Hand-over note after the visit to the radio-controlled car maker

They need a steering servo for a new car: a standard-size digital servo with metal gears, 50,000 a year. Their present one strips its teeth and steers loosely.

**Performance at 6 V**
- 0.88 N·m at stall, 0.3 N·m steady, and 60° in 0.17 s.
- At least 60° of travel each way. Drivers run it against its end stops at full torque, and it must survive that.
- No more than 1.5° of free play at the shaft.
- The steering link pulls on a 20 mm arm. The car has a servo saver on that arm, which takes the crash knocks.

**Supply and signal**
- 4.8 to 6 V from the receiver, which can spare 2.5 A. Pulses of 1 to 2 ms at 50 Hz.
- A lead of at least 150 mm, ending in the usual three-way socket at 2.54 mm pitch with supply in the middle.
- A car stuck against a kerb can hold the servo stalled. It must not burn out.

**Fit**
- The body drops through a chassis opening of 41 x 20.5 mm, with its lead fitted.
- Four mounting holes of 4.4 mm on 48.5 x 10 mm, open to the ends by 2.6 mm slots.
- The shaft is on the long centre line, 10.1 mm from the middle of the holes, toward the lead end.
- 25-tooth spline, 5.9 mm across, with an M3 thread for the arm's screw.
- At most 48 mm from base to shaft tip, and at most 65 g.

**Use**
- Dry, dusty tracks up to 40 °C. No water.
- Owners clean and regrease the gears, so it must open with one cross-head screwdriver.

We have moulding, die casting, turning, milling, gear cutting, grinding, sheet-metal work, powder-metal presses, furnaces and circuit-board assembly in house. Motors, bearings, fasteners, springs, cable and plating come from regular suppliers.

# The design

**What fits through a 20.5 mm slot**

On a 20 mm arm, 0.88 N·m is a pull of 44 N. 60° in 0.17 s is 353°/s, or 59 rpm. The opening decides how much motor I get. I make the case 40.2 x 20 mm at its upper seam. With 0.5° of draft it grows to 40.55 x 20.35 at the lower one. Inside 1.2 mm walls that leaves 17.6 mm under the deck, so a 17 mm brushed can goes in with 0.3 mm a side.

Such a motor, 18 mm long, turns at 15,600 rpm and stalls near 5.5 mN·m. I could lay it along the case, but then the first mesh has to turn a corner. Standing up at the end away from the shaft, it keeps every axis parallel and leaves room under the output for a position sensor.

With a reduction of 258 and 65% efficiency over four meshes, 5.27 mN·m x 258 x 0.65 = 0.88 N·m, at 1.92 A.

**258 to 1 on two pins**

Three meshes would need 6.4:1 each. With a ten-tooth pinion at module 0.3, my finest hob, that wheel is already over 19 mm across, too wide for the case. So I use four: 10:50 and 10:50 at module 0.3, then 11:34 and 12:40 at module 0.4.

Strung out in a row, their centres add up to 37.4 mm. With half a motor and half an output wheel at the ends, the row is 54 mm long. I fold it instead. The first and third gears turn independently on a centre pin, and the second turns on an outer pin directly above the motor. Motor and output are then 19.4 mm apart.

The outer pin has to stand where the motor pinion is. A moulded pedestal bridges that pinion, and the second gear is a hollow hat over the pedestal. The pinions have positive profile shift against undercut. The wheels have the same shift negative, so the centres stay standard.

At stall the last mesh carries 0.88 / 0.008 = 110 N. Its teeth overlap for 4 mm, so with a form factor of 0.28 the root sees 110 / (4 x 0.4 x 0.28) = 245 MPa. Flank pressure is the harder limit, at an estimated 1,300 MPa. That calls for hard steel at both sides: a case-hardened 16MnCr5 pinion against stainless 420 at 50 HRC. The third wheel carries 43 N and is 42CrMo4 at 30 HRC. The first two wheels carry 3 and 14 N and are brass. Its roots see at most 14 / (1.5 x 0.3 x 0.28) = 111 MPa, about a third of its yield. The flank pressure on these three wheels still has to be worked out.

Idler pinions and wheels are turned, reamed and hobbed. Each pinion's teeth are turned down at one end to a spigot, which presses into a plain hole in its wheel at any angle.

The output wheel, stop dog, shaft and spline are one piece. Milling and hobbing that from bar would be slow at 50,000 a year, and the dog stands on the wheel. I metal-injection-mould it with its teeth, then tap and harden it, and grind only the two bearing seats.

**Centres closer than a moulding holds**

The case is PA6-GF30 in three mouldings. The fine meshes want their centres within about 0.03 mm, which a moulding will not give. An aluminium middle would weigh about twice as much in the same shape and would still need its seats machined. So I mould the middle case and top cover, then size the bearing and pin seats and the dowel holes of each in one milling set-up. Two 1.5 mm dowels align the cover. They enter it 1.1 mm before the bearing does.

**Holding the shaft, stopping it and reading it**

The arm pulls above the case, so a 6 x 10 x 2.5 ball bearing sits close under the spline. An acetal collar shields it from dust. A second bearing below the wheel would normally need a longer shaft, and the sensor is there. I turn it inside out: a bronze bush is pressed on a hollow post of the deck, the wheel's recess runs round it, and the sensor's shaft comes up through the post.

The mesh pushes with 117 N, of which the bush takes 95 N. The arm adds up to 28 N. On 1.5 mm of full contact, 123 / (8 x 1.5) is about 10 MPa. The post sees about 46 MPa in bending at the deck, before counting its three gussets. What damp PA6-GF30 bears at 70 °C has to be set against that before release.

The dog meets lugs in the cover at 95° each way. They overlap by 1.8 x 2.4 mm at a radius of 6.1 mm, so stall puts 144 N on 4.3 mm², or 33 MPa.

The sensor is a bought 220° potentiometer, enough for the 190° between stops. An acetal coupler pinches the flats of its shaft, so it follows the output without play. Its body floats 0.15 mm a side until the coupler has centred it, and two washer-head screws then clamp it. The shaft's tip stays 0.5 mm short of the gear, so the bush takes the thrust.

**Board and lead**

One 0.8 mm board lies across the bottom and is soldered straight to the motor's two tabs. It holds the controller, a four-MOSFET bridge, a 3.3 V regulator and a thermistor beside one tab. Over 70 °C, or after 2 s of stall, the controller is to cut the drive to a third, which is about a ninth of the winding heat. Before it reverses the motor, it is to short it to a stop.

A hung controller would do neither. It could leave 6 x 1.92 = 11.5 W heating the case until it burns, so the supply runs through a thermal fuse for 3 A that opens at 115 °C, well above the controller's 70 °C. Between the motor can and the lead's cores 3.8 mm are free, and the fuse is 2.5 mm thick. It stands there on the board, 0.1 mm from the can, and heat-conducting silicone fills the gap. Its 4 mm legs alone would let the soldering heat open it, so a metal clamp grips them between board and fuse while they are soldered.

Three 1.2 mm cores leave through a rubber grommet. Its notch is 0.3 mm smaller than its neck, so it grips the lead. The grommet's outer flange stands out only at the sides, to let the chassis pass close over it. Three thin wires run to the potentiometer in a loop that lets the board lift out.

**Building and opening it**

The motor stands in a nest with its pinion on. The first gear slides sideways under the pedestal's roof, the pins and dowels go in, and the deck is lowered on to the motor and screwed from above. Then come the second gear, the output and the third gear, in that order, followed by grease, bearing, collar and top cover. I turn the case over once for the potentiometer, board with its fuse, grommet, bottom cover and four 2 x 28 screws.

Those four cross-head screws also open it. The cover lifts off and the teeth can be cleaned. The first gear stays trapped under the pedestal, so replacing it is a bench job.

**Check against the brief**

- Stall torque of 0.88 N·m: to be tested. The sum lands on the target with nothing over, and rests on the 65%.
- 60° in 0.17 s: missed. 15,600 / 258 gives 0.165 s at free speed, and run-up alone usually costs such a motor 10 ms or more, which makes about 0.175 s before any drag. It needs a winding of fewer, thicker turns. Their number has to be worked out from the measured run-up and drag, and must stay within 2.5 A; stall then brings more heat and tooth load.
- 0.3 N·m steady: missed once the controller cuts the drive to a third, as 0.88 / 3 = 0.29 N·m. The firmware must leave 35%. Heat and tooth wear are then to be tested.
- Travel: met, 95° each way against 60°. Stops at full torque: 33 MPa by calculation, at a standing stall. A rotor running in at speed strikes harder; its blow on lugs and teeth has to be worked out, and repeated hits tested.
- Free play of 1.5°: to be tested. I estimate 1°, of which 0.4° is in the teeth.
- Current: 1.92 A at stall by calculation, inside the limit. A sudden reversal at full speed would briefly draw more, nearly 2 x 1.92 = 3.8 A, which is over it. That is why the controller shorts the motor to a stop first, which takes slightly longer; to be tested with firmware.
- Supply range and pulses: provided for on the board; to be tested with firmware.
- Lead and socket: met, about 180 mm against 150 mm, with three ways at 2.54 mm and supply in the middle.
- Surviving a stall at 40 °C: to be tested. It depends on firmware still to be written. If the controller hangs, the thermal fuse cuts the supply, and the servo is dead until the fuse is replaced at a bench. Whether it opens before the winding burns is to be tested.
- Opening: the body meets it at nominal size, with only 0.15 mm to spare in width. Moulding tolerance and the nylon's swelling must fit inside that, which isn't worked out yet. Tipping it in lead first is to be tested.
- Holes, shaft position, spline and M3 thread: met, as drawn: 4.4 mm on 48.5 x 10 mm with 2.6 mm slots, 10.1 mm toward the lead, 25 teeth on 5.9 mm.
- Height: met, 43 mm of 48 mm. Mass: estimated at 60 g, to be weighed.
- Dust: open. The seams have no seals; if a test finds grit in the teeth, both need a gasket.
- Opening with one screwdriver: met. The screws form their threads in the plastic cover, so how often it can be reopened is to be tested.

Other trade-offs: with all play against them, the fine meshes fall to an estimated contact ratio of 1.1. The third wheel passes the output shaft with 0.15 mm. There is no slip clutch, so the gears rely on the car's servo saver.

**A motor still too slow**

The model that follows doesn't yet have the new winding, and that holds up the servo's release.

design.py (build123d, millimetres) builds the pieces and their assembly, and ends with product, the parts list, where each made piece names the folder of its shop programs. Its other words: bodies: what moves as one, the first standing still; joins: how the copies of a body hold; joints: a tree, each at 0 in the pose drawn; stops: copies that meet at the end of a range; couples: gears, screws, belts and cables; cables: drawn only; order: each copy with the way it comes from, and how far; show: about six seconds of the product at work; part_of: the larger machine; yearly: how many are made in a year; spec: the ratings, loads, sizes and flows of such a product; drives: what moves each axis; tolerances: datums, sizes and fits that matter, by piece. Part 1 of 2:

FILE: design.py
"""Standard-size digital metal-gear servo for 4.8 to 6 V. Wanted at 6 V: 0.88 N m at stall, 60 degrees in 0.17 s."""

import functools
import math
from typing import NamedTuple

from build123d import *


# Case. The three mouldings share one origin, the middle of the base.
CASE_L, CASE_W, CORNER_R = 40.2, 20, 1  # with its draft it passes the standard servo opening of 41 x 20.5, lead first
LOW_SEAM, HIGH_SEAM = 3, 23
DRAFT, BASE_DRAFT = 0.5, 5
WALL, INSIDE_R = 1.2, 0.4
REGISTER_PLAY, PILOT_PLAY, SLIP = 0.1, 0.05, 0.02  # a side: at both seams, round small pilots, round shafts
SCREW_X, SCREW_Y = 17.7, 7.4
DOWEL_X, DOWEL_Y, DOWEL_BOSS_D = -4.3, 8.3, 3  # two dowels set the top cover's seats over the deck's
DOWEL_L, DOWEL_SUNK, DOWEL_DEPTH = 6.8, 3.2, 4.2  # they enter the cover before the bearing and the gear pins do
PIN_CORE_D, DOWEL_CORE_TOP = 1.2, 32  # pin holes are cored, then milled to size; in the cover the core goes on, against sinks

# Top cover, outside
PLATEAU_Z, PANEL_Z, BOSS_Z = 36.3, 37.3, 38.9
SHOULDER_Z = (35.8, 33.2, 31.7)  # cable end, middle, motor end
HOOD_W, NOSE_W, NOSE_X, NOSE_R = 17.5, 14.2, 13, 7
KNEE_X, KNEE_Z, KNEE_R = 17.9, 34.7, 2.5
HEEL_X, HEEL_Z, TOE_Z, OVERRUN = -19.3, 34.9, 30.7, 1  # the hood's slopes reach HEEL_Z and TOE_Z at OVERRUN past the ends
PANEL_X0, PANEL_X1, PANEL_LEAN = -0.2, 12.1, 0.05
RECESS_L, RECESS_W, RECESS_DEPTH = 10.8, 15.8, 0.5
LABEL_L, LABEL_W, LABEL_R = 10.4, 15.4, 1.2
LABEL_T = 0.2
STEP_D, STEP_NECK_R = 16.6, 1.3
BOSS_FOOT_D, BOSS_TOP_D = 12.7, 11.2
EDGE_R, FINE_R, COVE_R = 0.3, 0.15, 0.2

# Ears, to the standard servo bay: four holes on 48.5 x 10
EAR_SPAN, EAR_W, EAR_R, EAR_Z, EAR_T = 54.2, 17.8, 2, 26.3, 2.5
MOUNT_L, MOUNT_W, MOUNT_D, MOUNT_SLOT = 48.5, 10, 4.4, 2.6
RIB_L, RIB_H, RIB_T, RIB_ROOT_X = 4, 1.4, 1, 19.9

# Top cover, inside
CEILING_Z, INNER_KNEE, INNER_TOE = 35, (17.1, 33.6), (19.6, 30.2)  # x and z under the hood's slopes
COVER_BOSS_R, PILOT_D, PILOT_TOP, DEEP_PILOT_TOP = 2, 1.6, 30.4, 34  # for the case screws; cored deeper at the cable end
LUG_Z, LUG_L, LUG_INNER_R = 31.6, 3, 5.2  # the ends of the stop dog's track
SEAT_BOSS_D, SEAT_BOSS_Z = 5.2, 34.4

# Middle case
DECK_UNDER, DECK_Z = 22, 23.5
COLUMN_R, SCREW_HOLE_D, SCREW_MOUTH_D = 2, 2.2, 2.4
CRADLE_Z, CRADLE_PLAY, CRADLE_SPREAD, WEB_T = 14, 0.25, 45, 1  # half-wall round the motor
PEDESTAL_D, PEDESTAL_ROOF, PEDESTAL_SHOULDER, PEDESTAL_Z = 7, 25.3, 26.5, 29.3  # bridges the motor pinion
PEDESTAL_NECK_D, PINION_ROOM_D, WINDOW_X, TAPER = 4, 4.5, 8.3, 0.1  # TAPER: draft on the radius of short cores
MOTOR_PILOT_H, MOTOR_FIT = 1.4, 0.02  # an unbroken bore, so much wider than the motor's boss
POST_Z, POST_PRESS, POST_FOOT_D, POST_BORE, GUSSET_R = 28.6, 0.05, 5.1, 2.9, 4  # the lower bush is pressed onto its full round
SOCKET_H, POT_BOSS_D, MOTOR_PAD_W = 2, 4.2, 3.8
POT_CLAMP = 0.2  # the bosses end so far short, and the screws' washers bear on the potentiometer
POT_FLOAT = 0.15  # a side, in its socket: the coupler centres the potentiometer before the screws clamp it
LEDGE_X, LEDGE_Y, LEDGE_T, BOARD_PLAY = -11.4, 7, 1.3, 0.2  # the board lies under two ledges here
GUIDE_T, GUIDE_Z, GUIDE_LEAD = 1.1, 1.9, 0.5  # a nose on each ledge centres the board while it is soldered

# Bottom cover
RELIEF_H, RELIEF_R = 0.8, 2.1
FLOOR_T, LIP_T, LIP_H, LIP_LEAN = 1, 0.8, 0.8, 20
REST_X = -6  # the board rests here, where its edges carry no parts
HEAD_SEAT_Z, HEAD_ROOM_D = 1.4, 3.8


class Gear(NamedTuple):
    module: float
    teeth: int
    shift: float
    tip_d: float
    face: float
    thinned: float = 0.02  # its share of the backlash


# With the seats 0.03 off their distance and all play and runout, the fine meshes open by 0.08 (contact ratio 1.1) or close by 0.05 of the 0.08 that they may.
MOTOR_PINION = Gear(0.3, 10, 0.5, 3.85, 2)
WHEEL_1 = Gear(0.3, 50, -0.5, 15.3, 1.2, 0.04)
PINION_1 = Gear(0.3, 10, 0.5, 3.85, 2.3)
WHEEL_2 = Gear(0.3, 50, -0.5, 15.3, 1.5, 0.04)
PINION_2 = Gear(0.4, 11, 0.5, 5.55, 2.8)
WHEEL_3 = Gear(0.4, 34, -0.5, 14, 2.4)
PINION_3 = Gear(0.4, 12, 0.35, 5.85, 4.4)
OUTPUT_WHEEL = Gear(0.4, 40, -0.35, 16.5, 4.5)
SMALL_SPIGOT_D, LARGE_SPIGOT_D = 3.2, 5  # the pinions' turned-down teeth, pressed into plain reamed holes at any angle
HUB_D, HUB_ROOM_D, HUB_WEB = 10.6, 7.6, 1.9  # gear 2 is a hat over the pedestal
PRESSURE_ANGLE = 20
PRESS, SPIGOT_PRESS, MOTOR_PRESS = 0.02, 0.03, 0.02  # PRESS is a side, the other two are on the diameter
GEAR_GAP, BREAK, LEAD_IN = 0.4, 0.1, 0.3


def centres(a, b):
    return a.module * (a.teeth + b.teeth) / 2


OUTPUT_X = -10.1
CENTRE_X = OUTPUT_X + centres(OUTPUT_WHEEL, PINION_3)
MOTOR_X = CENTRE_X + centres(WHEEL_1, MOTOR_PINION)
TRAVEL = 95  # each way to the stops

# Pins and their seats
PIN_D, CENTRE_PIN_L, OUTER_PIN_L = 1.5, 13.8, 9.8  # needle rollers DIN 5402, as are the dowels
RUNNING_BORE, SEAT_BORE = 1.52, 1.51
SEAT_D, SEAT_L, SEAT_PROUD, END_PLAY = 3, 1.8, 0.2, 0.2

# Heights of the train
WHEEL_1_Z = DECK_Z + SEAT_PROUD
PINION_1_Z = WHEEL_1_Z + WHEEL_1.face
WHEEL_2_Z = PINION_1_Z + GEAR_GAP
PINION_2_Z = PEDESTAL_Z + HUB_WEB
WHEEL_3_Z = PINION_1_Z + PINION_1.face + PINION_3.face
OUTPUT_Z = WHEEL_3_Z - GEAR_GAP - OUTPUT_WHEEL.face
HUB_H = PINION_2_Z - WHEEL_2_Z
LOW_SEAT_Z = WHEEL_1_Z - SEAT_L
HIGH_SEAT_Z = WHEEL_3_Z + WHEEL_3.face + END_PLAY
OUTER_PIN_Z = 25.9

# Output shaft and its bearings. Shaft, wheel and stop dog are one metal injection moulding in stainless steel, hardened to 50 HRC and ground on both seats
SHAFT_TOP, TIP_CHAMFER = 43, 0.45
SPLINE_TEETH, SPLINE_D, SPLINE_ROOT_D, SPLINE_L = 25, 5.9, 5.3, 4  # the 25T servo spline
DOG_R, DOG_W, DOG_H = 7, 2, 2.8  # meets the cover's lugs face on face: 33 MPa at stall
HORN_SCREW_D, HORN_PITCH, HORN_MOUTH_D = 3, 0.5, 3.7  # M3
HORN_THREAD_DEPTH, HORN_DRILL_DEPTH = 5, 7
BEARING_BORE, BEARING_D, BEARING_W, BEARING_Z = 6, 10, 2.5, 34.6  # MR106
INNER_RING_D, OUTER_RING_BORE = 7, 8.9
JOURNAL_D, SHOULDER_D, BEARING_FIT = 5.98, 6.5, 0.01  # both rings are a push fit; the pocket is BEARING_FIT wider
COLLAR_D, COLLAR_Z = 8.2, 39.2
COLLAR_BORE, FLANGE_D, FLANGE_T, GATE_FLAT_X = 6.1, 9.8, 0.8, 4.4
COLLAR_RELIEF_D, COLLAR_RELIEF = 7.6, 0.1  # clears the bearing's inner ring
BUSH_BORE, BUSH_D, BUSH_L, BUSH_PLAY, BUSH_DEPTH = 4.8, 8, 2.5, 0.02, 2  # the bush is sized after sintering, and oiled
COUPLER_L, COUPLER_W, COUPLER_H, COUPLER_PRESS = 5.2, 3.4, 2.2, 0.06  # acetal, pressed into a slot under the wheel
COUPLER_FLAT_X = 2.1  # leaves room for its gate's scar
TIP_ROOM_D, TIP_ROOM_H = 2.9, 0.4  # in the slot's floor: the sensor shaft's tip stays clear, so the bush takes the thrust
COUPLER_PINCH, COUPLER_ROOM = 0.05, 0.2  # its hole is so much narrower than the sensor shaft's flats, and wider than its round
BUSH_Z = OUTPUT_Z + BUSH_DEPTH - BUSH_L
SHOULDER_H = BEARING_Z - OUTPUT_Z
OUTPUT_H = SHAFT_TOP - OUTPUT_Z
JOURNAL_H = OUTPUT_H - SPLINE_L
COUPLER_Z = OUTPUT_Z + BUSH_DEPTH
POST_D = BUSH_BORE + POST_PRESS
POCKET_D, POCKET_H = BEARING_D + BEARING_FIT, BEARING_W + FLANGE_T + END_PLAY

# Motor
MOTOR_D, MOTOR_L, MOTOR_Z, MOTOR_EDGE_R = 17, 18, 21.3, 0.6  # its front face is at MOTOR_Z
MOTOR_BOSS_D, MOTOR_BOSS_H, MOTOR_TAIL_H, MOTOR_SHAFT_D = 5, 1.3, 0.8, 1.5
MOTOR_SCREW_Y, MOTOR_SCREW_D, MOTOR_SCREW_L, MOTOR_HOLE_D = 5.6, 1.6, 4, 1.8
MOTOR_SCREW_PITCH, MOTOR_THREAD_DEPTH, MOTOR_SCREW_HEAD = 0.35, 2.5, (3.2, 1.3)  # ISO 7045
TAB_Y, TAB_W, TAB_T, TAB_L = 5.6, 1.4, 0.3, 1.6

# Potentiometer
POT_D, POT_H, POT_SHAFT_D, POT_FLATS, POT_SHAFT_L, POT_FLATS_L, POT_SHAFT_SUNK = 12, 5, 2.5, 1.47, 8.8, 2.6, 4
POT_PEG_D, POT_PEG_R, POT_PEG_ANGLE = 1.5, 4.6, 135
POT_LUG_Y, POT_LUG_PITCH, POT_LUG_L, POT_LUG_W = 4, 2.5, 2, 1
POT_SCREW_R, POT_SCREW_ANGLE, POT_SCREW_L, POT_WASHER_D = 8.2, 42, 5, 6
POT_Z = DECK_UNDER - POT_H

# Board
BOARD_X0, BOARD_X1, BOARD_W, BOARD_T, BOARD_Z = -16.6, 17.6, 15.8, 0.8, 3.2  # its back is at BOARD_Z
NOTCH_X, NOTCH_Y, NOTCH_R, TAIL_HOLE_D = 14.6, 4.3, 2.5, 5.2
TAB_HOLE_D, LEAD_HOLE_D, SENSE_HOLE_D = 1.7, 0.9, 0.7
LEAD_PAD_X, LEAD_PAD_PITCH = -3.6, 2.2
SENSE_PAD_Y = 5.4

# Thermal fuse in the supply. It stands on the board, beside the motor can
FUSE_T, FUSE_W, FUSE_H, FUSE_LEG, FUSE_WIRE_D, FUSE_PITCH = 2.5, 6, 6, 4, 0.7, 3.5
FUSE_X = MOTOR_X - MOTOR_D / 2 - BREAK - FUSE_T / 2  # heat-conducting silicone fills the gap to the can

# Lead
CORE_D, LEAD_Z = 1.2, 3.5
SENSE_WIRE_D, SENSE_BEND, SENSE_LOOP_Y = 0.8, 2.6, -3.3  # 30 long
GROMMET_W, GROMMET_H, GROMMET_RIM, GROMMET_FLANGE, GROMMET_NOSE = 5.6, 3, 0.7, 1, 2
GROMMET_SQUEEZE = 0.3  # the notch is so much smaller than the neck, which then grips the lead
GROMMET_PLAY, GROMMET_NOSE_FOOT, GROMMET_NOSE_TIP = 0.2, (6, 2.9), (5.4, 2.6)
PLUG_L, PLUG_W, PLUG_H, PLUG_NOSE, PLUG_PITCH = 14, 7.9, 2.6, 1, 2.54  # JR servo socket
PLUG_KEY, PLUG_MOUTH, CONTACT_L, CONTACT_W, HEADER_PIN_W = 0.5, 1, 11, 1.6, 0.64
LANCE_X, LANCE_L, LANCE_W, LANCE_H = 7, 2, 0.8, 0.35  # from the contact's mouth; it latches in a window of the housing
LEAD_RUN = [(-28, -0.3, 3.4, [-1, 0, -0.02]), (-37, 0.1, 4, [-1, 0.08, 0.11]), (-52, 1.5, 5.3, [-1, 0.1, 0.06])]  # x, y, z and direction
LEAD_ROLL = 15
LEAD_BEND, LOOP_X, LOOP_Y, LOOP_R = 4.4, -86, -16, 22  # 180 long outside the case
PLUG_X, PLUG_Y = LOOP_X + LOOP_R, LOOP_Y + 7

CASE_SCREW_L, TAPPING_D, TAPPING_PITCH, TAPPING_HEAD = 28, 2, 0.6, (3.5, 1.3)  # JIS B 1122

LOW = (Align.CENTER, Align.CENTER, Align.MIN)
HIGH = (Align.CENTER, Align.CENTER, Align.MAX)
MIDDLE_H = HIGH_SEAM - LOW_SEAM
FLARE = MIDDLE_H * math.tan(math.radians(DRAFT))
END_X = CASE_L / 2
HOOD_END = END_X + OVERRUN
UNDER_EAR = (EAR_Z - HIGH_SEAM) * math.tan(math.radians(DRAFT))
HOOD_FOOT = SHOULDER_Z[2] - 2 * WALL
LABEL_X = (PANEL_X0 + PANEL_X1) / 2
SCREWS = [(x * SCREW_X, y * SCREW_Y) for x in (-1, 1) for y in (-1, 1)]
DOWELS = [(DOWEL_X, y * DOWEL_Y) for y in (-1, 1)]
MOTOR_TABS = [(MOTOR_X, y * TAB_Y) for y in (-1, 1)]
MOTOR_SCREWS = [(MOTOR_X, y * MOTOR_SCREW_Y) for y in (-1, 1)]


def polar(r, degrees, x=0):
    return x + r * math.cos(math.radians(degrees)), r * math.sin(math.radians(degrees))


POT_SCREWS = [polar(POT_SCREW_R, side * POT_SCREW_ANGLE, OUTPUT_X) for side in (-1, 1)]
LEAD_PADS = [(LEAD_PAD_X, k * LEAD_PAD_PITCH) for k in (1, 0, -1)]  # ground, supply, signal
SENSE_PADS = [(OUTPUT_X + k * POT_LUG_PITCH, SENSE_PAD_Y) for k in (-1, 0, 1)]
FUSE_PADS = [(FUSE_X, y * FUSE_PITCH / 2) for y in (-1, 1)]


def level(z):
    return Plane.XY.offset(z)


def drafted(plan, z0, z1, angle=DRAFT):
    """A plan extruded from z0 to z1, its sides leaning inward by angle."""
    with BuildPart() as prism:
        extrude(level(z0) * plan, abs(z1 - z0), dir=(0, 0, z1 - z0))
        sides = prism.faces().filter_by(lambda face: abs(face.normal_at().Z) < 0.5)
        draft(sides, level(z0), math.copysign(1, z1 - z0) * angle)
    return prism.part


def arcs_at(part, z):
    return part.edges().filter_by(GeomType.CIRCLE).filter_by_position(Axis.Z, z - 0.001, z + 0.001)


def both_sides(feature):
    return [feature, feature.mirror(Plane.XZ)]


def case_outline(inset=0):
    """The case in plan at the upper seam, drawn in by inset."""
    with BuildSketch() as plan:
        RectangleRounded(CASE_L - 2 * inset, CASE_W - 2 * inset, CORNER_R - inset)
    return plan.sketch


def corner_blocks(radius):
    """The four corners round the case screws, each reaching out through the walls."""
    reach = 4
    with BuildSketch() as plan:
        with GridLocations(2 * SCREW_X + reach, 2 * SCREW_Y + reach, 2, 2):
            RectangleRounded(2 * radius + reach, 2 * radius + reach, radius)
    return plan.sketch


def room_outline(inset, corner_r, blend=WALL / 2):
    """The room inside the walls and between the screw bosses."""
    with BuildSketch() as plan:
        Rectangle(CASE_L - 2 * inset, CASE_W - 2 * inset)
        add(corner_blocks(corner_r), mode=Mode.SUBTRACT)
        fillet([corner for way in (Axis.X, Axis.Y) for end in (0, -1) for corner in plan.vertices().group_by(way)[end]], blend)
    return plan.sketch


def hood_outline(inset=0):
    """The raised middle of the top cover in plan, running out past both ends."""
    taper = (HOOD_W - NOSE_W) / 2 / (END_X - NOSE_X)
    half = [(-HOOD_END, HOOD_W / 2 - inset), (NOSE_X, HOOD_W / 2 - inset), (HOOD_END, NOSE_W / 2 - taper * OVERRUN - inset)]
    with BuildSketch() as plan:
        Polygon(*[(x, -y) for x, y in half], *half[::-1], align=None)
        fillet(plan.vertices().group_by(Axis.X)[1], NOSE_R - inset)
    return plan.sketch


def over_shoulders(drop=0):
    """Side view of all that lies above the falling shoulders."""
    reach = END_X + OVERRUN / 2
    with BuildSketch(Plane.XZ) as side:
        with BuildLine():
            arc = ThreePointArc(*[(k * reach, z - drop) for k, z in zip((-1, 0, 1), SHOULDER_Z)])
            Polyline(arc @ 1, (reach, SHAFT_TOP), (-reach, SHAFT_TOP), arc @ 0)
        make_face()
    return side.sketch


@functools.cache
def ear_plate():
    """Both ears as one plate, with their open mounting holes."""
    with BuildSketch() as plan:
        RectangleRounded(EAR_SPAN, EAR_W, EAR_R)
        with GridLocations(MOUNT_L, MOUNT_W, 2, 2):
            Circle(MOUNT_D / 2, mode=Mode.SUBTRACT)
        with GridLocations(MOUNT_L + MOUNT_D, MOUNT_W, 2, 2):
            Rectangle(MOUNT_D, MOUNT_SLOT, mode=Mode.SUBTRACT)
    with BuildPart() as plate:
        add(drafted(plan.sketch, EAR_Z, EAR_Z + EAR_T))
        fillet(plate.edges().group_by(Axis.Z)[-1], FINE_R)
    return plate.part


@functools.cache
def shoulder_block():
    """The cover's walls, up to the falling shoulders with their rounded edge."""
    with BuildPart() as block:
        add(drafted(case_outline(), HIGH_SEAM, BOSS_Z))
        extrude(over_shoulders(), CASE_W, both=True, mode=Mode.SUBTRACT)
        fillet(block.faces().sort_by(Axis.Z)[-1].edges(), EDGE_R)
    return block.part


def keyhole_step():
    """The round step about the shaft, with its neck to the label panel."""
    neck_x, inside = PANEL_X0 - STEP_NECK_R, PANEL_X0 + INSIDE_R
    neck_y = math.sqrt((STEP_D / 2 + STEP_NECK_R) ** 2 - (neck_x - OUTPUT_X) ** 2)
    with BuildSketch() as plan:
        Polygon((OUTPUT_X, 0), (neck_x, -neck_y), (inside, -neck_y), (inside, neck_y), (neck_x, neck_y), align=None)
        with Locations((neck_x, neck_y), (neck_x, -neck_y)):
            Circle(STEP_NECK_R, mode=Mode.SUBTRACT)
        with Locations((OUTPUT_X, 0)):
            Circle(STEP_D / 2)
    with BuildPart() as step:
        extrude(level(PLATEAU_Z) * plan.sketch, PANEL_Z - PLATEAU_Z)
        fillet(arcs_at(step, PANEL_Z), FINE_R)
    return step.part


def lug_outline():
    """One end of the stop dog's track."""
    with BuildSketch() as plan:
        with Locations(Location((OUTPUT_X, 0), 180 - TRAVEL)):
            with Locations((LUG_INNER_R, -DOG_W / 2)):
                Rectangle(CASE_W / 2 - LUG_INNER_R, LUG_L, align=(Align.MIN, Align.MAX))
    return plan.sketch


def dowel_boss_outline(play=0):
    """The boss round the far dowel, reaching into the wall."""
    with BuildSketch() as plan:
        with Locations(DOWELS[1]):
            Circle(DOWEL_BOSS_D / 2 + play)
            Rectangle(DOWEL_BOSS_D + 2 * play, DOWEL_BOSS_D / 2, align=(Align.CENTER, Align.MIN))
    return plan.sketch


def pin_hole(depth):
    """For a pin that is pushed in from +z: its own size, with a lead-in."""
    with BuildPart() as hole:
        Cylinder(PIN_D / 2, depth, align=HIGH)
        Cone(PIN_D / 2, PIN_D / 2 + LEAD_IN, LEAD_IN, align=HIGH)
    return hole.part


@functools.cache
def gear_chamber():
    """The hollow of the top cover: full width under the shoulders, narrower inside the hood."""
    with BuildPart() as ledges:
        extrude(over_shoulders(WALL), CASE_W, both=True)
        add(drafted(hood_outline(WALL), HOOD_FOOT, SHAFT_TOP + OVERRUN), mode=Mode.SUBTRACT)
    with BuildPart() as room:
        add(drafted(room_outline(WALL, COVER_BOSS_R), HIGH_SEAM, CEILING_Z))
        add(ledges.part, mode=Mode.SUBTRACT)
        with BuildSketch(Plane.XZ):
            Polygon((PANEL_X1, CEILING_Z), INNER_KNEE, INNER_TOE, (END_X, PLATEAU_Z), (PANEL_X1, PLATEAU_Z), align=None)
        extrude(amount=CASE_W, both=True, mode=Mode.SUBTRACT)

        # Stop lugs, backed by the dowels' bosses, and the bosses of the two pin seats
        add(both_sides(drafted(lug_outline(), CEILING_Z, LUG_Z)), mode=Mode.SUBTRACT)
        add(both_sides(drafted(dowel_boss_outline(), HIGH_SEAM, CEILING_Z, -DRAFT)), mode=Mode.SUBTRACT)
        with Locations((CENTRE_X, 0, SEAT_BOSS_Z), (MOTOR_X, 0, SEAT_BOSS_Z)):
            Cylinder(SEAT_BOSS_D / 2, CEILING_Z - SEAT_BOSS_Z, align=LOW, mode=Mode.SUBTRACT)
            Cylinder(SEAT_D / 2, HIGH_SEAT_Z + SEAT_L - SEAT_BOSS_Z, align=LOW)

        # Bearing pocket with its lead-in, and the collar's bore
        with Locations((OUTPUT_X, 0, BEARING_Z)):
            Cylinder(BEARING_D / 2 + WEB_T, CEILING_Z - BEARING_Z, align=LOW, mode=Mode.SUBTRACT)
            Cone(POCKET_D / 2 + LEAD_IN, POCKET_D / 2, LEAD_IN, align=LOW)
            Cylinder(POCKET_D / 2, POCKET_H, align=LOW)
            Cylinder(COLLAR_D / 2 + PILOT_PLAY, BOSS_Z - BEARING_Z, align=LOW)

        # Pilot holes of the case screws
        with Locations(*[(x, y, HIGH_SEAM) for x, y in SCREWS]):
            Cylinder(PILOT_D / 2, PILOT_TOP - HIGH_SEAM, align=LOW)
            Cone(SCREW_HOLE_D / 2, PILOT_D / 2, TAPPING_PITCH, align=LOW)
        with Locations(*[(x, y, PILOT_TOP) for x, y in SCREWS if x < 0]):
            Cone(PILOT_D / 2, PILOT_D / 2 - TAPER, DEEP_PILOT_TOP - PILOT_TOP, align=LOW)

        # Cores of the dowels' bosses
        with Locations(*[(x, y, HIGH_SEAM + DOWEL_DEPTH) for x, y in DOWELS]):
            Cylinder(PIN_CORE_D / 2, DOWEL_DEPTH, align=HIGH)
            Cone(PIN_CORE_D / 2, PIN_CORE_D / 2 - TAPER, DOWEL_CORE_TOP - HIGH_SEAM - DOWEL_DEPTH, align=LOW)
    return room.part


@functools.cache
def make_top_cover():
    ear_top = EAR_Z + EAR_T
    with BuildPart() as cover:
        # Hood, cut to its side view, standing on the shoulders
        add(drafted(hood_outline(), HOOD_FOOT, BOSS_Z))
        add(drafted(case_outline(), HIGH_SEAM, BOSS_Z), mode=Mode.INTERSECT)
        with BuildSketch(Plane.XZ) as side:
            Polygon((-HOOD_END, HIGH_SEAM), (HOOD_END, HIGH_SEAM), (HOOD_END, TOE_Z), (KNEE_X, KNEE_Z), (PANEL_X1, PLATEAU_Z),
                    (PANEL_X1 - PANEL_LEAN, PANEL_Z), (PANEL_X0 + PANEL_LEAN, PANEL_Z), (PANEL_X0, PLATEAU_Z), (HEEL_X, PLATEAU_Z), (-HOOD_END, HEEL_Z), align=None)
            fillet(side.vertices().sort_by_distance((KNEE_X, KNEE_Z))[0], KNEE_R)
        extrude(amount=CASE_W, both=True, mode=Mode.INTERSECT)
        fillet([edge for edge in cover.edges() if abs(edge.center().Y) > NOSE_W / 2 and edge.bounding_box().min.Z > SHOULDER_Z[2]], FINE_R)
        add(shoulder_block())
        shoulders = shoulder_block().faces().filter_by(GeomType.PLANE, reverse=True).sort_by(SortBy.AREA)[-1]
        fillet([edge for edge in cover.edges() if shoulders.distance_to(edge @ 0.5) < 0.001 and NOSE_W / 2 < abs(edge.center().Y) < HOOD_W / 2
                and abs(edge.center().X) < KNEE_X], EDGE_R)

        # Keyhole step and boss, each blended at its foot; label recess
        add(keyhole_step())
        fillet([edge for edge in arcs_at(cover, PLATEAU_Z) if edge.radius > CORNER_R], FINE_R)
        with Locations((OUTPUT_X, 0, PANEL_Z)):
            Cone(BOSS_FOOT_D / 2, BOSS_TOP_D / 2, BOSS_Z - PANEL_Z, align=LOW)
        fillet([edge for edge in arcs_at(cover, PANEL_Z) + arcs_at(cover, BOSS_Z) if edge.is_closed], COVE_R)
        with Locations((LABEL_X, 0, PANEL_Z - RECESS_DEPTH)):
            Box(RECESS_L, RECESS_W, RECESS_DEPTH, align=LOW, mode=Mode.SUBTRACT)

        # Ears with their ribs and root blends; the end walls under the ears draw downward
        add(ear_plate())
        with BuildSketch(Plane.XZ):
            Polygon((-END_X - RIB_L, ear_top), (END_X + RIB_L, ear_top), (RIB_ROOT_X, ear_top + RIB_H), (-RIB_ROOT_X, ear_top + RIB_H), align=None)
        extrude(amount=RIB_T / 2, both=True)
        with BuildSketch(Plane.XZ):
            root_x = END_X - (ear_top - HIGH_SEAM) * math.tan(math.radians(DRAFT)) - SLIP
            with Locations((0, ear_top)):
                Rectangle(2 * (root_x + EDGE_R), EDGE_R, align=(Align.CENTER, Align.MIN))
            with Locations((-root_x - EDGE_R, ear_top + EDGE_R), (root_x + EDGE_R, ear_top + EDGE_R)):
                Circle(EDGE_R, mode=Mode.SUBTRACT)
        extrude(amount=EAR_W / 2 - EDGE_R, both=True)
        with BuildSketch(Plane.XZ):
            Polygon((-END_X, HIGH_SEAM), (END_X, HIGH_SEAM), (END_X + UNDER_EAR, EAR_Z), (-END_X - UNDER_EAR, EAR_Z), align=None)
        extrude(amount=EAR_W / 2, both=True)
        add(gear_chamber(), mode=Mode.SUBTRACT)
        with Locations(*[Location((x, y, HIGH_SEAM), (180, 0, 0)) for x, y in DOWELS]):
            add(pin_hole(DOWEL_DEPTH), mode=Mode.SUBTRACT)
    return cover.part


def cradle_outline():
    """The half-wall round the motor, tied to both sides."""
    inner = MOTOR_D / 2 + CRADLE_PLAY
    tie_x, tie_y = polar(inner, 180 - CRADLE_SPREAD, MOTOR_X)
    with BuildSketch() as plan:
        with Locations((MOTOR_X, 0)):
            Circle(inner + WEB_T)
        with Locations((tie_x, 0)):
            Rectangle(WEB_T, CASE_W, align=(Align.MAX, Align.CENTER))
        split(bisect_by=Plane.YZ.offset(tie_x), keep=Keep.BOTTOM)
        with Locations((MOTOR_X, 0)):
            Circle(inner, mode=Mode.SUBTRACT)
    return plan.sketch


def pot_boss_outline():
    """A screw boss beside the potentiometer, tied to the far wall."""
    with BuildSketch() as plan:
        with Locations(POT_SCREWS[1]):
            Circle(POT_BOSS_D / 2)
            Rectangle(WEB_T, CASE_W / 4, align=(Align.CENTER, Align.MIN))
    return plan.sketch


def ledge_outline(x):
    with BuildSketch() as plan:
        with Locations((x, LEDGE_Y)):
            Rectangle(LEDGE_T, CASE_W / 2 - LEDGE_Y, align=(Align.CENTER, Align.MIN))
    return plan.sketch


def board_guide():
    """The nose under the far ledge, beside the board's edge."""
    y, top = BOARD_W / 2 + REGISTER_PLAY, BOARD_Z + BOARD_PLAY
    with BuildPart() as guide:
        with BuildSketch(Plane.YZ.offset(LEDGE_X)):
            Polygon((y, top), (y, GUIDE_Z + GUIDE_LEAD), (y + GUIDE_LEAD, GUIDE_Z), (y + GUIDE_T, GUIDE_Z), (y + GUIDE_T, top), align=None)
        extrude(amount=GUIDE_T / 2, both=True)
    return guide.part


def pedestal():
    """Stands over the motor pinion and carries the outer pin. Toward gear 1 it has only a roof, which lies inside the motor's pilot bore."""
    with BuildPart() as post:
        with Locations((MOTOR_X, 0, DECK_Z)):
            Cone(PEDESTAL_D / 2, PEDESTAL_D / 2 - 2 * TAPER, PEDESTAL_SHOULDER - DECK_Z, align=LOW)
        split(bisect_by=Plane.YZ.offset(WINDOW_X))
        with Locations((MOTOR_X, 0, PEDESTAL_ROOF)):
            Cone(PINION_ROOM_D / 2, PINION_ROOM_D / 2 - TAPER, PEDESTAL_SHOULDER - PEDESTAL_ROOF, align=LOW)
        with Locations((MOTOR_X, 0, PEDESTAL_SHOULDER)):
            Cone(PEDESTAL_NECK_D / 2, PEDESTAL_NECK_D / 2 - TAPER, PEDESTAL_Z - PEDESTAL_SHOULDER, align=LOW)
    return post.part


def bush_post():
    """Carries the lower bush, on three gussets that the bush stops against."""
    with BuildPart() as post:
        with Locations((0, 0, DECK_Z)):
            Cylinder(POST_D / 2, POST_Z - DECK_Z, align=LOW)
            chamfer(post.edges().group_by(Axis.Z)[-1], LEAD_IN)
            Cylinder(POST_FOOT_D / 2, BUSH_Z - DECK_Z, align=LOW)
            with PolarLocations(0, 3, start_angle=90, angular_range=270):
                Box(GUSSET_R, WALL, BUSH_Z - DECK_Z, align=(Align.MIN, Align.CENTER, Align.MIN))
    return post.part


@functools.cache
def motor_chamber():
    """The hollow of the middle case, with the openings that reach up through the deck."""
    pilot_r = (MOTOR_BOSS_D + MOTOR_FIT) / 2
    with BuildPart() as room:
        add(drafted(room_outline(WALL - FLARE, COLUMN_R), LOW_SEAM, DECK_UNDER))
        fillet(room.edges().group_by(Axis.Z)[-1], LEAD_IN)

        # Motor cradle and seating pads, and the boss under the centre pin
        add(drafted(cradle_outline(), DECK_UNDER, CRADLE_Z), mode=Mode.SUBTRACT)
        with BuildSketch(level(MOTOR_Z)):
            with Locations((MOTOR_X, 0)):
                Circle(PEDESTAL_D / 2 + WEB_T)
                SlotCenterToCenter(2 * MOTOR_SCREW_Y, MOTOR_PAD_W, rotation=90)
            with Locations((CENTRE_X, 0)):
                Circle(SEAT_BOSS_D / 2)
        extrude(amount=DECK_UNDER - MOTOR_Z, mode=Mode.SUBTRACT)

        # Potentiometer socket, its screw bosses, the dowels' bosses, and the board's ledges
        with Locations((OUTPUT_X, 0, DECK_UNDER - SOCKET_H)):
            Cylinder(POT_D / 2 + POT_FLOAT + WEB_T, SOCKET_H, align=LOW, mode=Mode.SUBTRACT)
        add(both_sides(drafted(pot_boss_outline(), DECK_UNDER, POT_Z + POT_CLAMP)), mode=Mode.SUBTRACT)
        add(both_sides(drafted(dowel_boss_outline(), DECK_UNDER, HIGH_SEAM - DOWEL_SUNK - WALL)), mode=Mode.SUBTRACT)
        with Locations((OUTPUT_X, 0, POT_Z)):
            Cone(POT_D / 2 + POT_FLOAT + PILOT_PLAY, POT_D / 2 + POT_FLOAT, POT_H, align=LOW)
        with Locations(*[(x, y, POT_Z) for x, y in POT_SCREWS]):
            Cylinder(PILOT_D / 2, POT_SCREW_L + TAPPING_PITCH, align=LOW)
        add(both_sides(drafted(ledge_outline(LEDGE_X), DECK_UNDER, BOARD_Z + BOARD_PLAY)), mode=Mode.SUBTRACT)

        # Through the deck: sensor shaft, the motor's pilot bore, and above it the room of its pinion
        with Locations((OUTPUT_X, 0, DECK_UNDER)):
            Cone(POST_BORE / 2 + TAPER, POST_BORE / 2, POST_Z - DECK_UNDER, align=LOW)
        with Locations((MOTOR_X, 0, MOTOR_Z)):
            Cylinder(pilot_r, MOTOR_PILOT_H, align=LOW)
        with Locations((MOTOR_X, 0, MOTOR_Z + MOTOR_PILOT_H)):
            Cone(pilot_r - TAPER, PINION_ROOM_D / 2, PEDESTAL_ROOF - MOTOR_Z - MOTOR_PILOT_H, align=LOW)

        # Lower halves of the screw passages
        with Locations(*[(x, y, LOW_SEAM) for x, y in SCREWS]):
            Cone(SCREW_MOUTH_D / 2, SCREW_HOLE_D / 2, MIDDLE_H / 2, align=LOW)
    return room.part


@functools.cache
def cable_notch():
    """The opening for the grommet's neck, shared by middle case and bottom cover."""
    with BuildPart() as notch:
        with Locations((-END_X, 0, LEAD_Z)):
            Box(4 * WALL, GROMMET_W - GROMMET_SQUEEZE, GROMMET_H - GROMMET_SQUEEZE)
    return notch.part


@functools.cache
def make_middle_case():
    with BuildPart() as case:
        # Shell, and the raised deck that closes the seam inside the top cover
        add(drafted(case_outline(-FLARE), LOW_SEAM, HIGH_SEAM))
        chamfer(case.edges().group_by(Axis.Z)[-1], BREAK)
        with BuildSketch(level(HIGH_SEAM)):
            add(room_outline(WALL + REGISTER_PLAY, COVER_BOSS_R + REGISTER_PLAY))
            add(both_sides(dowel_boss_outline(REGISTER_PLAY)), mode=Mode.SUBTRACT)
        extrude(amount=DECK_Z - HIGH_SEAM)
        chamfer(case.edges().group_by(Axis.Z)[-1], BREAK)
        add(pedestal())
        with Locations((OUTPUT_X, 0)):
            add(bush_post())
        add(motor_chamber(), mode=Mode.SUBTRACT)
        add(cable_notch(), mode=Mode.SUBTRACT)
        add(both_sides(board_guide()))

        # Pin seats, dowel holes, and the other holes from above
        with Locations((CENTRE_X, 0, LOW_SEAT_Z)):
            Cylinder(SEAT_D / 2, SEAT_L, align=LOW, mode=Mode.SUBTRACT)
        with Locations((MOTOR_X, 0, PEDESTAL_Z)):
            add(pin_hole(PEDESTAL_Z - OUTER_PIN_Z), mode=Mode.SUBTRACT)
        with Locations(*[(x, y, HIGH_SEAM) for x, y in DOWELS]):
            add(pin_hole(DOWEL_SUNK), mode=Mode.SUBTRACT)
        with Locations(*[(x, y, MOTOR_Z) for x, y in MOTOR_SCREWS]):
            Cylinder(MOTOR_HOLE_D / 2, DECK_Z - MOTOR_Z, align=LOW, mode=Mode.SUBTRACT)
        with Locations((*polar(POT_PEG_R, POT_PEG_ANGLE, OUTPUT_X), DECK_UNDER)):
            Cylinder(POT_PEG_D / 2 + POT_FLOAT, DECK_Z - DECK_UNDER, align=LOW, mode=Mode.SUBTRACT)
        with Locations(*[(x, y, HIGH_SEAM - MIDDLE_H / 2) for x, y in SCREWS]):
            Cone(SCREW_HOLE_D / 2, SCREW_MOUTH_D / 2, MIDDLE_H / 2, align=LOW, mode=Mode.SUBTRACT)
    return case.part


@functools.cache
def board_tray():
    """The hollow of the bottom cover. It opens out through the lip, which then finds the board's edge."""
    plan = room_outline(WALL - FLARE + REGISTER_PLAY + LIP_T, COLUMN_R + REGISTER_PLAY + LIP_T, INSIDE_R)
    with BuildPart() as tray:
        extrude(level(FLOOR_T) * plan, LOW_SEAM - FLOOR_T)
        fillet(tray.edges().group_by(Axis.Z)[0], EDGE_R)
        add(drafted(plan, LOW_SEAM, LOW_SEAM + LIP_H, -LIP_LEAN))

        # Room for the board's guides and the grommet's flange; rests for the board
        with Locations((LEDGE_X, 0, GUIDE_Z - LEAD_IN)):
            Box(GUIDE_T + 2 * LEAD_IN, BOARD_W + 2 * (REGISTER_PLAY + GUIDE_T + BOARD_PLAY), LOW_SEAM + LIP_H - GUIDE_Z + LEAD_IN, align=LOW)
        with Locations((-END_X + WALL - FLARE, 0, FLOOR_T)):
            Box(2 * GROMMET_FLANGE, GROMMET_W + 2 * (GROMMET_RIM + GROMMET_PLAY), LOW_SEAM + LIP_H - FLOOR_T, align=(Align.MIN, Align.CENTER, Align.MIN))
        add(both_sides(drafted(ledge_outline(REST_X), FLOOR_T, BOARD_Z - BOARD_T)), mode=Mode.SUBTRACT)
    return tray.part


@functools.cache
def make_bottom_cover():
    with BuildPart() as cover:
        add(drafted(case_outline(-FLARE), LOW_SEAM, 0, BASE_DRAFT))
        fillet(cover.edges().group_by(Axis.Z)[0], EDGE_R)

        # Locating lip, broken where the motor and the ledges pass
        with BuildSketch(level(LOW_SEAM)):
            add(room_outline(WALL - FLARE + REGISTER_PLAY, COLUMN_R + REGISTER_PLAY))
            with Locations((MOTOR_X, 0)):
                Rectangle(MOTOR_D / 2, CASE_W, mode=Mode.SUBTRACT)
                Circle(MOTOR_D / 2 + BREAK, mode=Mode.SUBTRACT)
            with Locations((LEDGE_X + LEDGE_T, 0)):
                Rectangle(CASE_L / 2, CASE_W, align=(Align.MAX, Align.CENTER), mode=Mode.SUBTRACT)
        extrude(amount=LIP_H)
        add(board_tray(), mode=Mode.SUBTRACT)
        add(cable_notch(), mode=Mode.SUBTRACT)

        # Corner reliefs and screw holes
        extrude(corner_blocks(RELIEF_R), RELIEF_H, mode=Mode.SUBTRACT)
        with Locations(*SCREWS):
            Cylinder(HEAD_ROOM_D / 2, HEAD_SEAT_Z, align=LOW, mode=Mode.SUBTRACT)
            Cylinder(SCREW_HOLE_D / 2, LOW_SEAM, align=LOW, mode=Mode.SUBTRACT)
    return cover.part


def make_label():
    with BuildPart() as label:
        with BuildSketch():
            RectangleRounded(LABEL_L, LABEL_W, LABEL_R)
        extrude(amount=LABEL_T)
    return label.part


def make_collar():
    """White ring round the shaft; its flange bears on the ball bearing's outer ring only."""
    with BuildPart() as collar:
        Cylinder(FLANGE_D / 2, FLANGE_T, align=LOW)
        split(bisect_by=Plane.YZ.offset(GATE_FLAT_X), keep=Keep.BOTTOM)
        Cylinder(COLLAR_D / 2, COLLAR_Z - BEARING_Z - BEARING_W, align=LOW)
        fillet(collar.edges().group_by(Axis.Z)[-1], EDGE_R)
        Cylinder(COLLAR_BORE / 2, COLLAR_Z, align=LOW, mode=Mode.SUBTRACT)
        Cylinder(COLLAR_RELIEF_D / 2, COLLAR_RELIEF, align=LOW, mode=Mode.SUBTRACT)
    return collar.part


def make_grommet():
    """Its neck fills the case's notch; the origin is on the lead's axis at the outer wall, and the lead leaves toward -x."""
    rim_w, rim_h = GROMMET_W + 2 * GROMMET_RIM, GROMMET_H + 2 * GROMMET_RIM
    with BuildPart() as grommet:
        with BuildSketch(Plane.YZ):
            Rectangle(GROMMET_W, GROMMET_H)
        extrude(amount=WALL)
        with BuildSketch(Plane.YZ.offset(WALL)):
            RectangleRounded(rim_w, rim_h, GROMMET_RIM)
        extrude(amount=GROMMET_FLANGE)

        # The outer flange stands out only at the sides, so that the chassis can pass close over it
        with BuildSketch(Plane.YZ):
            RectangleRounded(rim_w, GROMMET_H, GROMMET_RIM)
        extrude(amount=-GROMMET_FLANGE)
        with BuildSketch(Plane.YZ.offset(-GROMMET_FLANGE)):
            RectangleRounded(*GROMMET_NOSE_FOOT, GROMMET_RIM)
        with BuildSketch(Plane.YZ.offset(-GROMMET_FLANGE - GROMMET_NOSE)):
            RectangleRounded(*GROMMET_NOSE_TIP, GROMMET_RIM)
        loft()
        with BuildSketch(Plane.YZ):
            SlotOverall(3 * CORE_D, CORE_D)
        extrude(amount=2 * GROMMET_NOSE, both=True, mode=Mode.SUBTRACT)
    return grommet.part


def root_d(gear):
    return gear.module * (gear.teeth - 2.5 + 2 * gear.shift)


def tooth_gaps(gear):
    """The gaps between involute teeth, with one tooth on +x."""
    alpha = math.radians(PRESSURE_ANGLE)
    pitch_r = gear.module * gear.teeth / 2
    base_r, root_r, outer_r = pitch_r * math.cos(alpha), root_d(gear) / 2, gear.tip_d / 2 + 0.01
    thickness = gear.module * (math.pi / 2 + 2 * gear.shift * math.tan(alpha)) - gear.thinned

    def involute(angle):
        return math.tan(angle) - angle

    def flank(r):
        half_tooth = thickness / 2 / pitch_r + involute(alpha) - involute(math.acos(min(1, base_r / r)))
        return polar(r, 180 / gear.teeth - math.degrees(half_tooth))

    upper = [flank(root_r + (outer_r - root_r) * k / 4) for k in range(5)]
    lower = [(x, -y) for x, y in upper]
    with BuildSketch() as gap:
        with BuildLine():
            Spline(upper)
            Polyline(upper[-1], (outer_r + gear.module, 0), lower[-1])
            Spline(lower)
            ThreePointArc(lower[0], (root_r, 0), upper[0])
        make_face()
    with BuildSketch() as gaps:
        with PolarLocations(0, gear.teeth, start_angle=180 / gear.teeth):
            add(gap.sketch)
    return gaps.sketch


def pinion(gear, spigot_d, spigot_l):
    """Teeth from z = 0 up; below, their stubs form the spigot that is pressed into the wheel."""
    with BuildPart() as part:
        Cylinder(gear.tip_d / 2, gear.face, align=LOW)
        Cylinder(spigot_d / 2, spigot_l, align=HIGH)
        chamfer(part.edges().group_by(Axis.Z)[0], LEAD_IN)
        chamfer(part.edges().group_by(Axis.Z)[-1], 2 * BREAK)
        extrude(level(-spigot_l) * tooth_gaps(gear), spigot_l + gear.face, mode=Mode.SUBTRACT)
        with Locations(level(gear.face), level(-spigot_l).reverse()):
            CounterSinkHole(RUNNING_BORE / 2, RUNNING_BORE / 2 + LEAD_IN, None, 90)
    return part.part


def wheel(gear, spigot_d):
    with BuildPart() as part:
        Cylinder(gear.tip_d / 2, gear.face, align=LOW)
        extrude(tooth_gaps(gear), gear.face, mode=Mode.SUBTRACT)
        with Locations((0, 0, gear.face)):
            CounterSinkHole((spigot_d - SPIGOT_PRESS) / 2, spigot_d / 2 + LEAD_IN, None, 90)
    return part.part


def make_motor_pinion():
    with BuildPart() as part:
        Cylinder(MOTOR_PINION.tip_d / 2, MOTOR_PINION.face, align=LOW)
        chamfer(part.edges().filter_by(GeomType.CIRCLE), 2 * BREAK)
        extrude(tooth_gaps(MOTOR_PINION), MOTOR_PINION.face, mode=Mode.SUBTRACT)
        with Locations(level(MOTOR_PINION.face), level(0).reverse()):
            CounterSinkHole((MOTOR_SHAFT_D - MOTOR_PRESS) / 2, MOTOR_SHAFT_D / 2 + LEAD_IN, None, 90)
    return part.part


def make_pinion_1():
    return pinion(PINION_1, SMALL_SPIGOT_D, WHEEL_1.face)


def make_pinion_2():
    return pinion(PINION_2, LARGE_SPIGOT_D, HUB_WEB)


def make_pinion_3():
    return pinion(PINION_3, LARGE_SPIGOT_D, WHEEL_3.face)


def make_wheel_1():
    return wheel(WHEEL_1, SMALL_SPIGOT_D)


def make_wheel_2():
    with BuildPart() as part:
        Cylinder(WHEEL_2.tip_d / 2, WHEEL_2.face, align=LOW)
        Cylinder(HUB_D / 2, HUB_H, align=LOW)
        chamfer(part.edges().group_by(Axis.Z)[-1], LEAD_IN)
        Cylinder(HUB_ROOM_D / 2, HUB_H - HUB_WEB, align=LOW, mode=Mode.SUBTRACT)
        extrude(tooth_gaps(WHEEL_2), WHEEL_2.face, mode=Mode.SUBTRACT)
        with Locations((0, 0, HUB_H)):
            CounterSinkHole((LARGE_SPIGOT_D - SPIGOT_PRESS) / 2, LARGE_SPIGOT_D / 2 + LEAD_IN, None, 90)
    return part.part


def make_wheel_3():
    return wheel(WHEEL_3, LARGE_SPIGOT_D)


def spline_corners():
    """Straight-sided teeth with a land at the root; the spline's diameter trims their tips."""
    pitch, tip, root = 360 / SPLINE_TEETH, SPLINE_D / 2 + 0.05, SPLINE_ROOT_D / 2
    return [polar(r, (k + part) * pitch) for k in range(SPLINE_TEETH) for r, part in ((tip, -0.07), (tip, 0.07), (root, 0.42), (root, 0.58))]


def coupler_slot():
    """Takes the coupler from -z, with a lead-in, and has room over the sensor shaft's tip."""
    with BuildPart() as slot:
        with BuildSketch() as plan:
            SlotOverall(COUPLER_L - COUPLER_PRESS, COUPLER_W - COUPLER_PRESS)
        extrude(amount=COUPLER_H)
        add(drafted(plan.sketch, LEAD_IN, 0, -30))
        with Locations((0, 0, COUPLER_H)):
            Cone(TIP_ROOM_D / 2, TIP_ROOM_D / 2 - TAPER, TIP_ROOM_H, align=LOW)
    return slot.part

@functools.cache
def make_output_gear():
    """Wheel, stop dog, journal and spline in one piece; z = 0 is the wheel's underside."""
    with BuildPart() as gear:
        Cylinder(OUTPUT_WHEEL.tip_d / 2, OUTPUT_WHEEL.face, align=LOW)
        extrude(tooth_gaps(OUTPUT_WHEEL), OUTPUT_WHEEL.face, mode=Mode.SUBTRACT)
        with BuildSketch(mode=Mode.PRIVATE) as hub:
            Circle(SHOULDER_D / 2)
        add(drafted(hub.sketch, OUTPUT_WHEEL.face, SHOULDER_H))
        with BuildSketch(mode=Mode.PRIVATE) as dog:
            Rectangle(DOG_R, DOG_W, align=(Align.MAX, Align.CENTER))
        add(drafted(dog.sketch, OUTPUT_WHEEL.face, OUTPUT_WHEEL.face + DOG_H))
        wheel_top = gear.faces().filter_by(Plane.XY).group_by(Axis.Z)[1][0]
        fillet(wheel_top.inner_wires()[0].edges(), COVE_R)

        # Journal, led in from the spline
        Cylinder(JOURNAL_D / 2, JOURNAL_H - LEAD_IN, align=LOW)
        with Locations((0, 0, JOURNAL_H)):
            Cone(JOURNAL_D / 2, SPLINE_D / 2, LEAD_IN, align=HIGH)
            Cylinder(SPLINE_D / 2, SPLINE_L, align=LOW)
        chamfer(gear.edges().group_by(Axis.Z)[-1], TIP_CHAMFER)
        with BuildSketch(level(OUTPUT_H)):
            Circle(SPLINE_D)
            Polygon(*spline_corners(), align=None, mode=Mode.SUBTRACT)
        extrude(amount=-SPLINE_L, mode=Mode.SUBTRACT)

        # Horn screw
        with Locations((0, 0, OUTPUT_H)):
            CounterSinkHole(HORN_SCREW_D / 2, HORN_MOUTH_D / 2, HORN_THREAD_DEPTH, 90)
            Hole((HORN_SCREW_D - HORN_PITCH) / 2, HORN_DRILL_DEPTH)

        # Underside: recess for the bush, slot for the sensor coupler
        Cylinder(BUSH_D / 2, BUSH_DEPTH, align=LOW, mode=Mode.SUBTRACT)
        Cone(BUSH_D / 2 + LEAD_IN, BUSH_D / 2, LEAD_IN, align=LOW, mode=Mode.SUBTRACT)
        with Locations((0, 0, BUSH_DEPTH)):
            add(coupler_slot(), mode=Mode.SUBTRACT)
    return gear.part


def coupler_hole():
    """Pinches the sensor shaft's flats; it has a funnel at both ends, so the coupler goes in either way up."""
    with BuildPart() as hole:
        with BuildSketch() as plan:
            RectangleRounded(POT_SHAFT_D + COUPLER_ROOM, POT_FLATS - COUPLER_PINCH, INSIDE_R)
        extrude(amount=COUPLER_H)
        add(drafted(plan.sketch, LEAD_IN, 0, -45))
        add(drafted(plan.sketch, COUPLER_H - LEAD_IN, COUPLER_H, -45))
    return hole.part


def make_sensor_coupler():
    with BuildPart() as coupler:
        with BuildSketch():
            SlotOverall(COUPLER_L, COUPLER_W)
        extrude(amount=COUPLER_H)
        split(bisect_by=Plane.YZ.offset(COUPLER_FLAT_X), keep=Keep.BOTTOM)
        add(coupler_hole(), mode=Mode.SUBTRACT)
    return coupler.part


def make_pin_seat():
    """Knurled outside, so that it bites into the moulding; drawn smooth"""
    with BuildPart() as seat:
        Cylinder((SEAT_D + 2 * PRESS) / 2, SEAT_L, align=LOW)
        chamfer(seat.edges().filter_by(GeomType.CIRCLE), 1.5 * BREAK)
        with Locations(level(SEAT_L), level(0).reverse()):
            CounterSinkHole(SEAT_BORE / 2, SEAT_BORE / 2 + LEAD_IN, None, 90)
    return seat.part


def make_lower_bush():
    """Each chamfer ends in a land, so that the punches have no feather edge."""
    with BuildPart() as bush:
        with BuildSketch(Plane.XZ):
            inner, outer, land, edge = BUSH_BORE / 2, (BUSH_D - BUSH_PLAY) / 2, 1.5 * BREAK, 2 * BREAK
            end = [(inner, edge), (inner + land, edge), (inner + land + edge, 0), (outer - land - edge, 0), (outer - land, edge), (outer, edge)]
            Polygon(*end, *[(r, BUSH_L - z) for r, z in end[::-1]], align=None)
        revolve(axis=Axis.Z)
    return bush.part


def board_outline():
    with BuildSketch() as plan:
        with Locations(((BOARD_X0 + BOARD_X1) / 2, 0)):
            Rectangle(BOARD_X1 - BOARD_X0, BOARD_W)
        with GridLocations(2 * (NOTCH_X + BOARD_W / 2), 2 * NOTCH_Y + BOARD_W, 2, 2):
            RectangleRounded(BOARD_W, BOARD_W, NOTCH_R, mode=Mode.SUBTRACT)
        with Locations((MOTOR_X, 0)):
            Circle(TAIL_HOLE_D / 2, mode=Mode.SUBTRACT)
    return plan.sketch


def make_control_board():
    """Parts on +z; it is fitted with them facing the bottom cover, so its y is the case's -y."""
    with BuildPart() as board:
        extrude(board_outline(), BOARD_T)
        for pads, d in ((MOTOR_TABS, TAB_HOLE_D), (LEAD_PADS + FUSE_PADS, LEAD_HOLE_D), (SENSE_PADS, SENSE_HOLE_D)):
            with Locations(*[(x, -y) for x, y in pads]):
                Hole(d / 2)
    return board.part


# Bought parts


def make_motor():
    """Can and end cap; z = 0 is the front face."""
    with BuildPart() as motor:
        Cylinder(MOTOR_D / 2, MOTOR_L, align=HIGH)
        fillet(motor.edges().group_by(Axis.Z)[-1], MOTOR_EDGE_R)
        Cylinder(MOTOR_BOSS_D / 2, MOTOR_BOSS_H, align=LOW)
        chamfer(motor.edges().group_by(Axis.Z)[-1], LEAD_IN)
        Cylinder(MOTOR_BOSS_D / 2, MOTOR_L + MOTOR_TAIL_H, align=HIGH)
        with Locations((0, TAB_Y, -MOTOR_L), (0, -TAB_Y, -MOTOR_L)):
            Box(TAB_W, TAB_T, TAB_L, align=HIGH)
        with Locations((0, MOTOR_SCREW_Y), (0, -MOTOR_SCREW_Y)):
            Hole(MOTOR_SCREW_D / 2, MOTOR_THREAD_DEPTH)
        Hole(MOTOR_SHAFT_D / 2 + SLIP, MOTOR_L)
    return motor.part


def make_motor_shaft():
    with BuildPart() as shaft:
        with Locations((0, 0, -MOTOR_L)):
            Cylinder(MOTOR_SHAFT_D / 2, MOTOR_L + PINION_1_Z - MOTOR_Z, align=LOW)
        chamfer(shaft.edges().group_by(Axis.Z)[-1], BREAK)
    return shaft.part


def make_potentiometer():
    """z = 0 is the face that lies against the deck."""
    with BuildPart() as pot:
        Cylinder(POT_D / 2, POT_H, align=HIGH)
        chamfer(pot.edges().group_by(Axis.Z)[-1], LEAD_IN)
        with Locations(polar(POT_PEG_R, POT_PEG_ANGLE)):
            Cylinder(POT_PEG_D / 2, WALL, align=LOW)
        with Locations(*[(x - OUTPUT_X, POT_LUG_Y, -POT_H) for x, _ in SENSE_PADS]):
            Box(POT_LUG_W, TAB_T, POT_LUG_L, align=HIGH)
        Hole(POT_SHAFT_D / 2 + SLIP, POT_SHAFT_SUNK)
    return pot.part


def make_potentiometer_shaft():
    with BuildPart() as shaft:
        with Locations((0, 0, -POT_SHAFT_SUNK)):
            Cylinder(POT_SHAFT_D / 2, POT_SHAFT_SUNK + POT_SHAFT_L, align=LOW)
        with Locations((0, 0, POT_SHAFT_L)), GridLocations(0, POT_FLATS + POT_SHAFT_D, 1, 2):
            Box(POT_SHAFT_D, POT_SHAFT_D, POT_FLATS_L, align=HIGH, mode=Mode.SUBTRACT)
        chamfer(shaft.edges().group_by(Axis.Z)[-1], LEAD_IN)
    return shaft.part


def make_thermal_fuse():
    """z = 0 is the back of the board; the legs go on through it."""
    with BuildPart() as fuse:
        with Locations((0, 0, FUSE_LEG)):
            Box(FUSE_T, FUSE_W, FUSE_H, align=LOW)
        with Locations((0, 0, -BOARD_T - LEAD_IN)), GridLocations(0, FUSE_PITCH, 1, 2):
            Cylinder(FUSE_WIRE_D / 2, FUSE_LEG + BOARD_T + 2 * LEAD_IN, align=LOW)
    return fuse.part


def bearing_ring(bore, outside):
    with BuildPart() as ring:
        Cylinder(outside / 2, BEARING_W, align=LOW)
        Hole(bore / 2)
        chamfer(ring.edges().filter_by(GeomType.CIRCLE), BREAK)
    return ring.part


def make_bearing_inner_ring():
    return bearing_ring(BEARING_BORE, INNER_RING_D)


def make_bearing_outer_ring():
    """The bearing is open; its balls and cage are drawn as one band on this ring"""
    with BuildPart() as ring:
        add(bearing_ring(OUTER_RING_BORE, BEARING_D))
        with Locations((0, 0, BEARING_W / 2)):
            Cylinder(OUTER_RING_BORE / 2 + BREAK, BEARING_W - 2 * LEAD_IN)
            Hole(INNER_RING_D / 2 + SLIP)
    return ring.part


def pin(length):
    with BuildPart() as part:
        Cylinder(PIN_D / 2, length, align=LOW)
        chamfer(part.edges().filter_by(GeomType.CIRCLE), 1.5 * BREAK)
    return part.part


def make_centre_pin():
    return pin(CENTRE_PIN_L)


def make_outer_pin():
    return pin(OUTER_PIN_L)


def make_dowel():
    return pin(DOWEL_L)


def pan_screw(d, length, head_d, head_h, washer_d=0):
    """Cross-recessed; z = 0 is the face under the head, and the shank points down."""
    with BuildPart() as screw:
        Cylinder(head_d / 2, head_h, align=LOW)
        fillet(screw.edges().group_by(Axis.Z)[-1], head_h / 2)
        if washer_d:
            Cylinder(washer_d / 2, head_h / 3, align=LOW)
        Cylinder(d / 2, length, align=HIGH)
        chamfer(screw.edges().group_by(Axis.Z)[0], d / 6)
        with Locations((0, 0, head_h)), PolarLocations(0, 2, angular_range=180):
            Box(d, d / 4, 0.6 * head_h, align=HIGH, mode=Mode.SUBTRACT)
    return screw.part


def make_case_screw():
    return pan_screw(TAPPING_D, CASE_SCREW_L, *TAPPING_HEAD)


def make_sensor_screw():
    return pan_screw(TAPPING_D, POT_SCREW_L, *TAPPING_HEAD, POT_WASHER_D)


def make_motor_screw():
    return pan_screw(MOTOR_SCREW_D, MOTOR_SCREW_L, *MOTOR_SCREW_HEAD)


def make_plug():
    """The lead enters at x = 0; the receiver's pins enter at the far end."""
    with BuildPart() as plug:
        Box(PLUG_L, PLUG_W, PLUG_H, align=(Align.MIN, Align.CENTER, Align.MIN))
        chamfer(plug.edges().filter_by(Axis.X).group_by(Axis.Z)[-1], PLUG_KEY)
        with Locations((0, 0, PLUG_H / 2)), GridLocations(0, PLUG_PITCH, 1, 3):
            Box(PLUG_L - PLUG_NOSE, CONTACT_W, CONTACT_W, align=(Align.MIN, Align.CENTER, Align.CENTER), mode=Mode.SUBTRACT)
            Box(2 * PLUG_L, PLUG_MOUTH, PLUG_MOUTH, mode=Mode.SUBTRACT)
        with Locations((PLUG_L - PLUG_NOSE - LANCE_X - REGISTER_PLAY, 0, PLUG_H / 2)), GridLocations(0, PLUG_PITCH, 1, 3):
            Box(LANCE_L + 2 * REGISTER_PLAY, LANCE_W + LEAD_IN, PLUG_H, align=(Align.MIN, Align.CENTER, Align.MIN), mode=Mode.SUBTRACT)
    return plug.part


def make_plug_contact():
    with BuildPart() as contact:
        Box(CONTACT_L, CONTACT_W, CONTACT_W, align=(Align.MAX, Align.CENTER, Align.CENTER))
        Box(CONTACT_L, HEADER_PIN_W, HEADER_PIN_W, mode=Mode.SUBTRACT)
        with BuildSketch(Plane.XZ), Locations((-LANCE_X, CONTACT_W / 2)):
            Polygon((0, 0), (LANCE_L, 0), (0, LANCE_H), align=None)
        extrude(amount=LANCE_W / 2, both=True)
    return contact.part


def meshed(angle, gear, mate, toward):
    """The turn of mate, which stands in the direction toward, at which its gaps meet the teeth of gear."""
    phase = (toward - angle) * gear.teeth / 360
    return (toward + 180 - (0.5 - phase) * 360 / mate.teeth) % (360 / mate.teeth)


TURN_3 = meshed(0, OUTPUT_WHEEL, PINION_3, 0)
TURN_2 = meshed(TURN_3, WHEEL_3, PINION_2, 0)
TURN_1 = meshed(TURN_2, WHEEL_2, PINION_1, 180)
TURN_MOTOR = meshed(TURN_1, WHEEL_1, MOTOR_PINION, 0)
FLIP = Rot(180, 0, 0)
PLUG_PLACE = Location((PLUG_X, PLUG_Y, 0), 90)

if __name__ == "__main__":
    seat, dowel, contact = make_pin_seat(), make_dowel(), make_plug_contact()
    case_screw, motor_screw, sensor_screw = make_case_screw(), make_motor_screw(), make_sensor_screw()
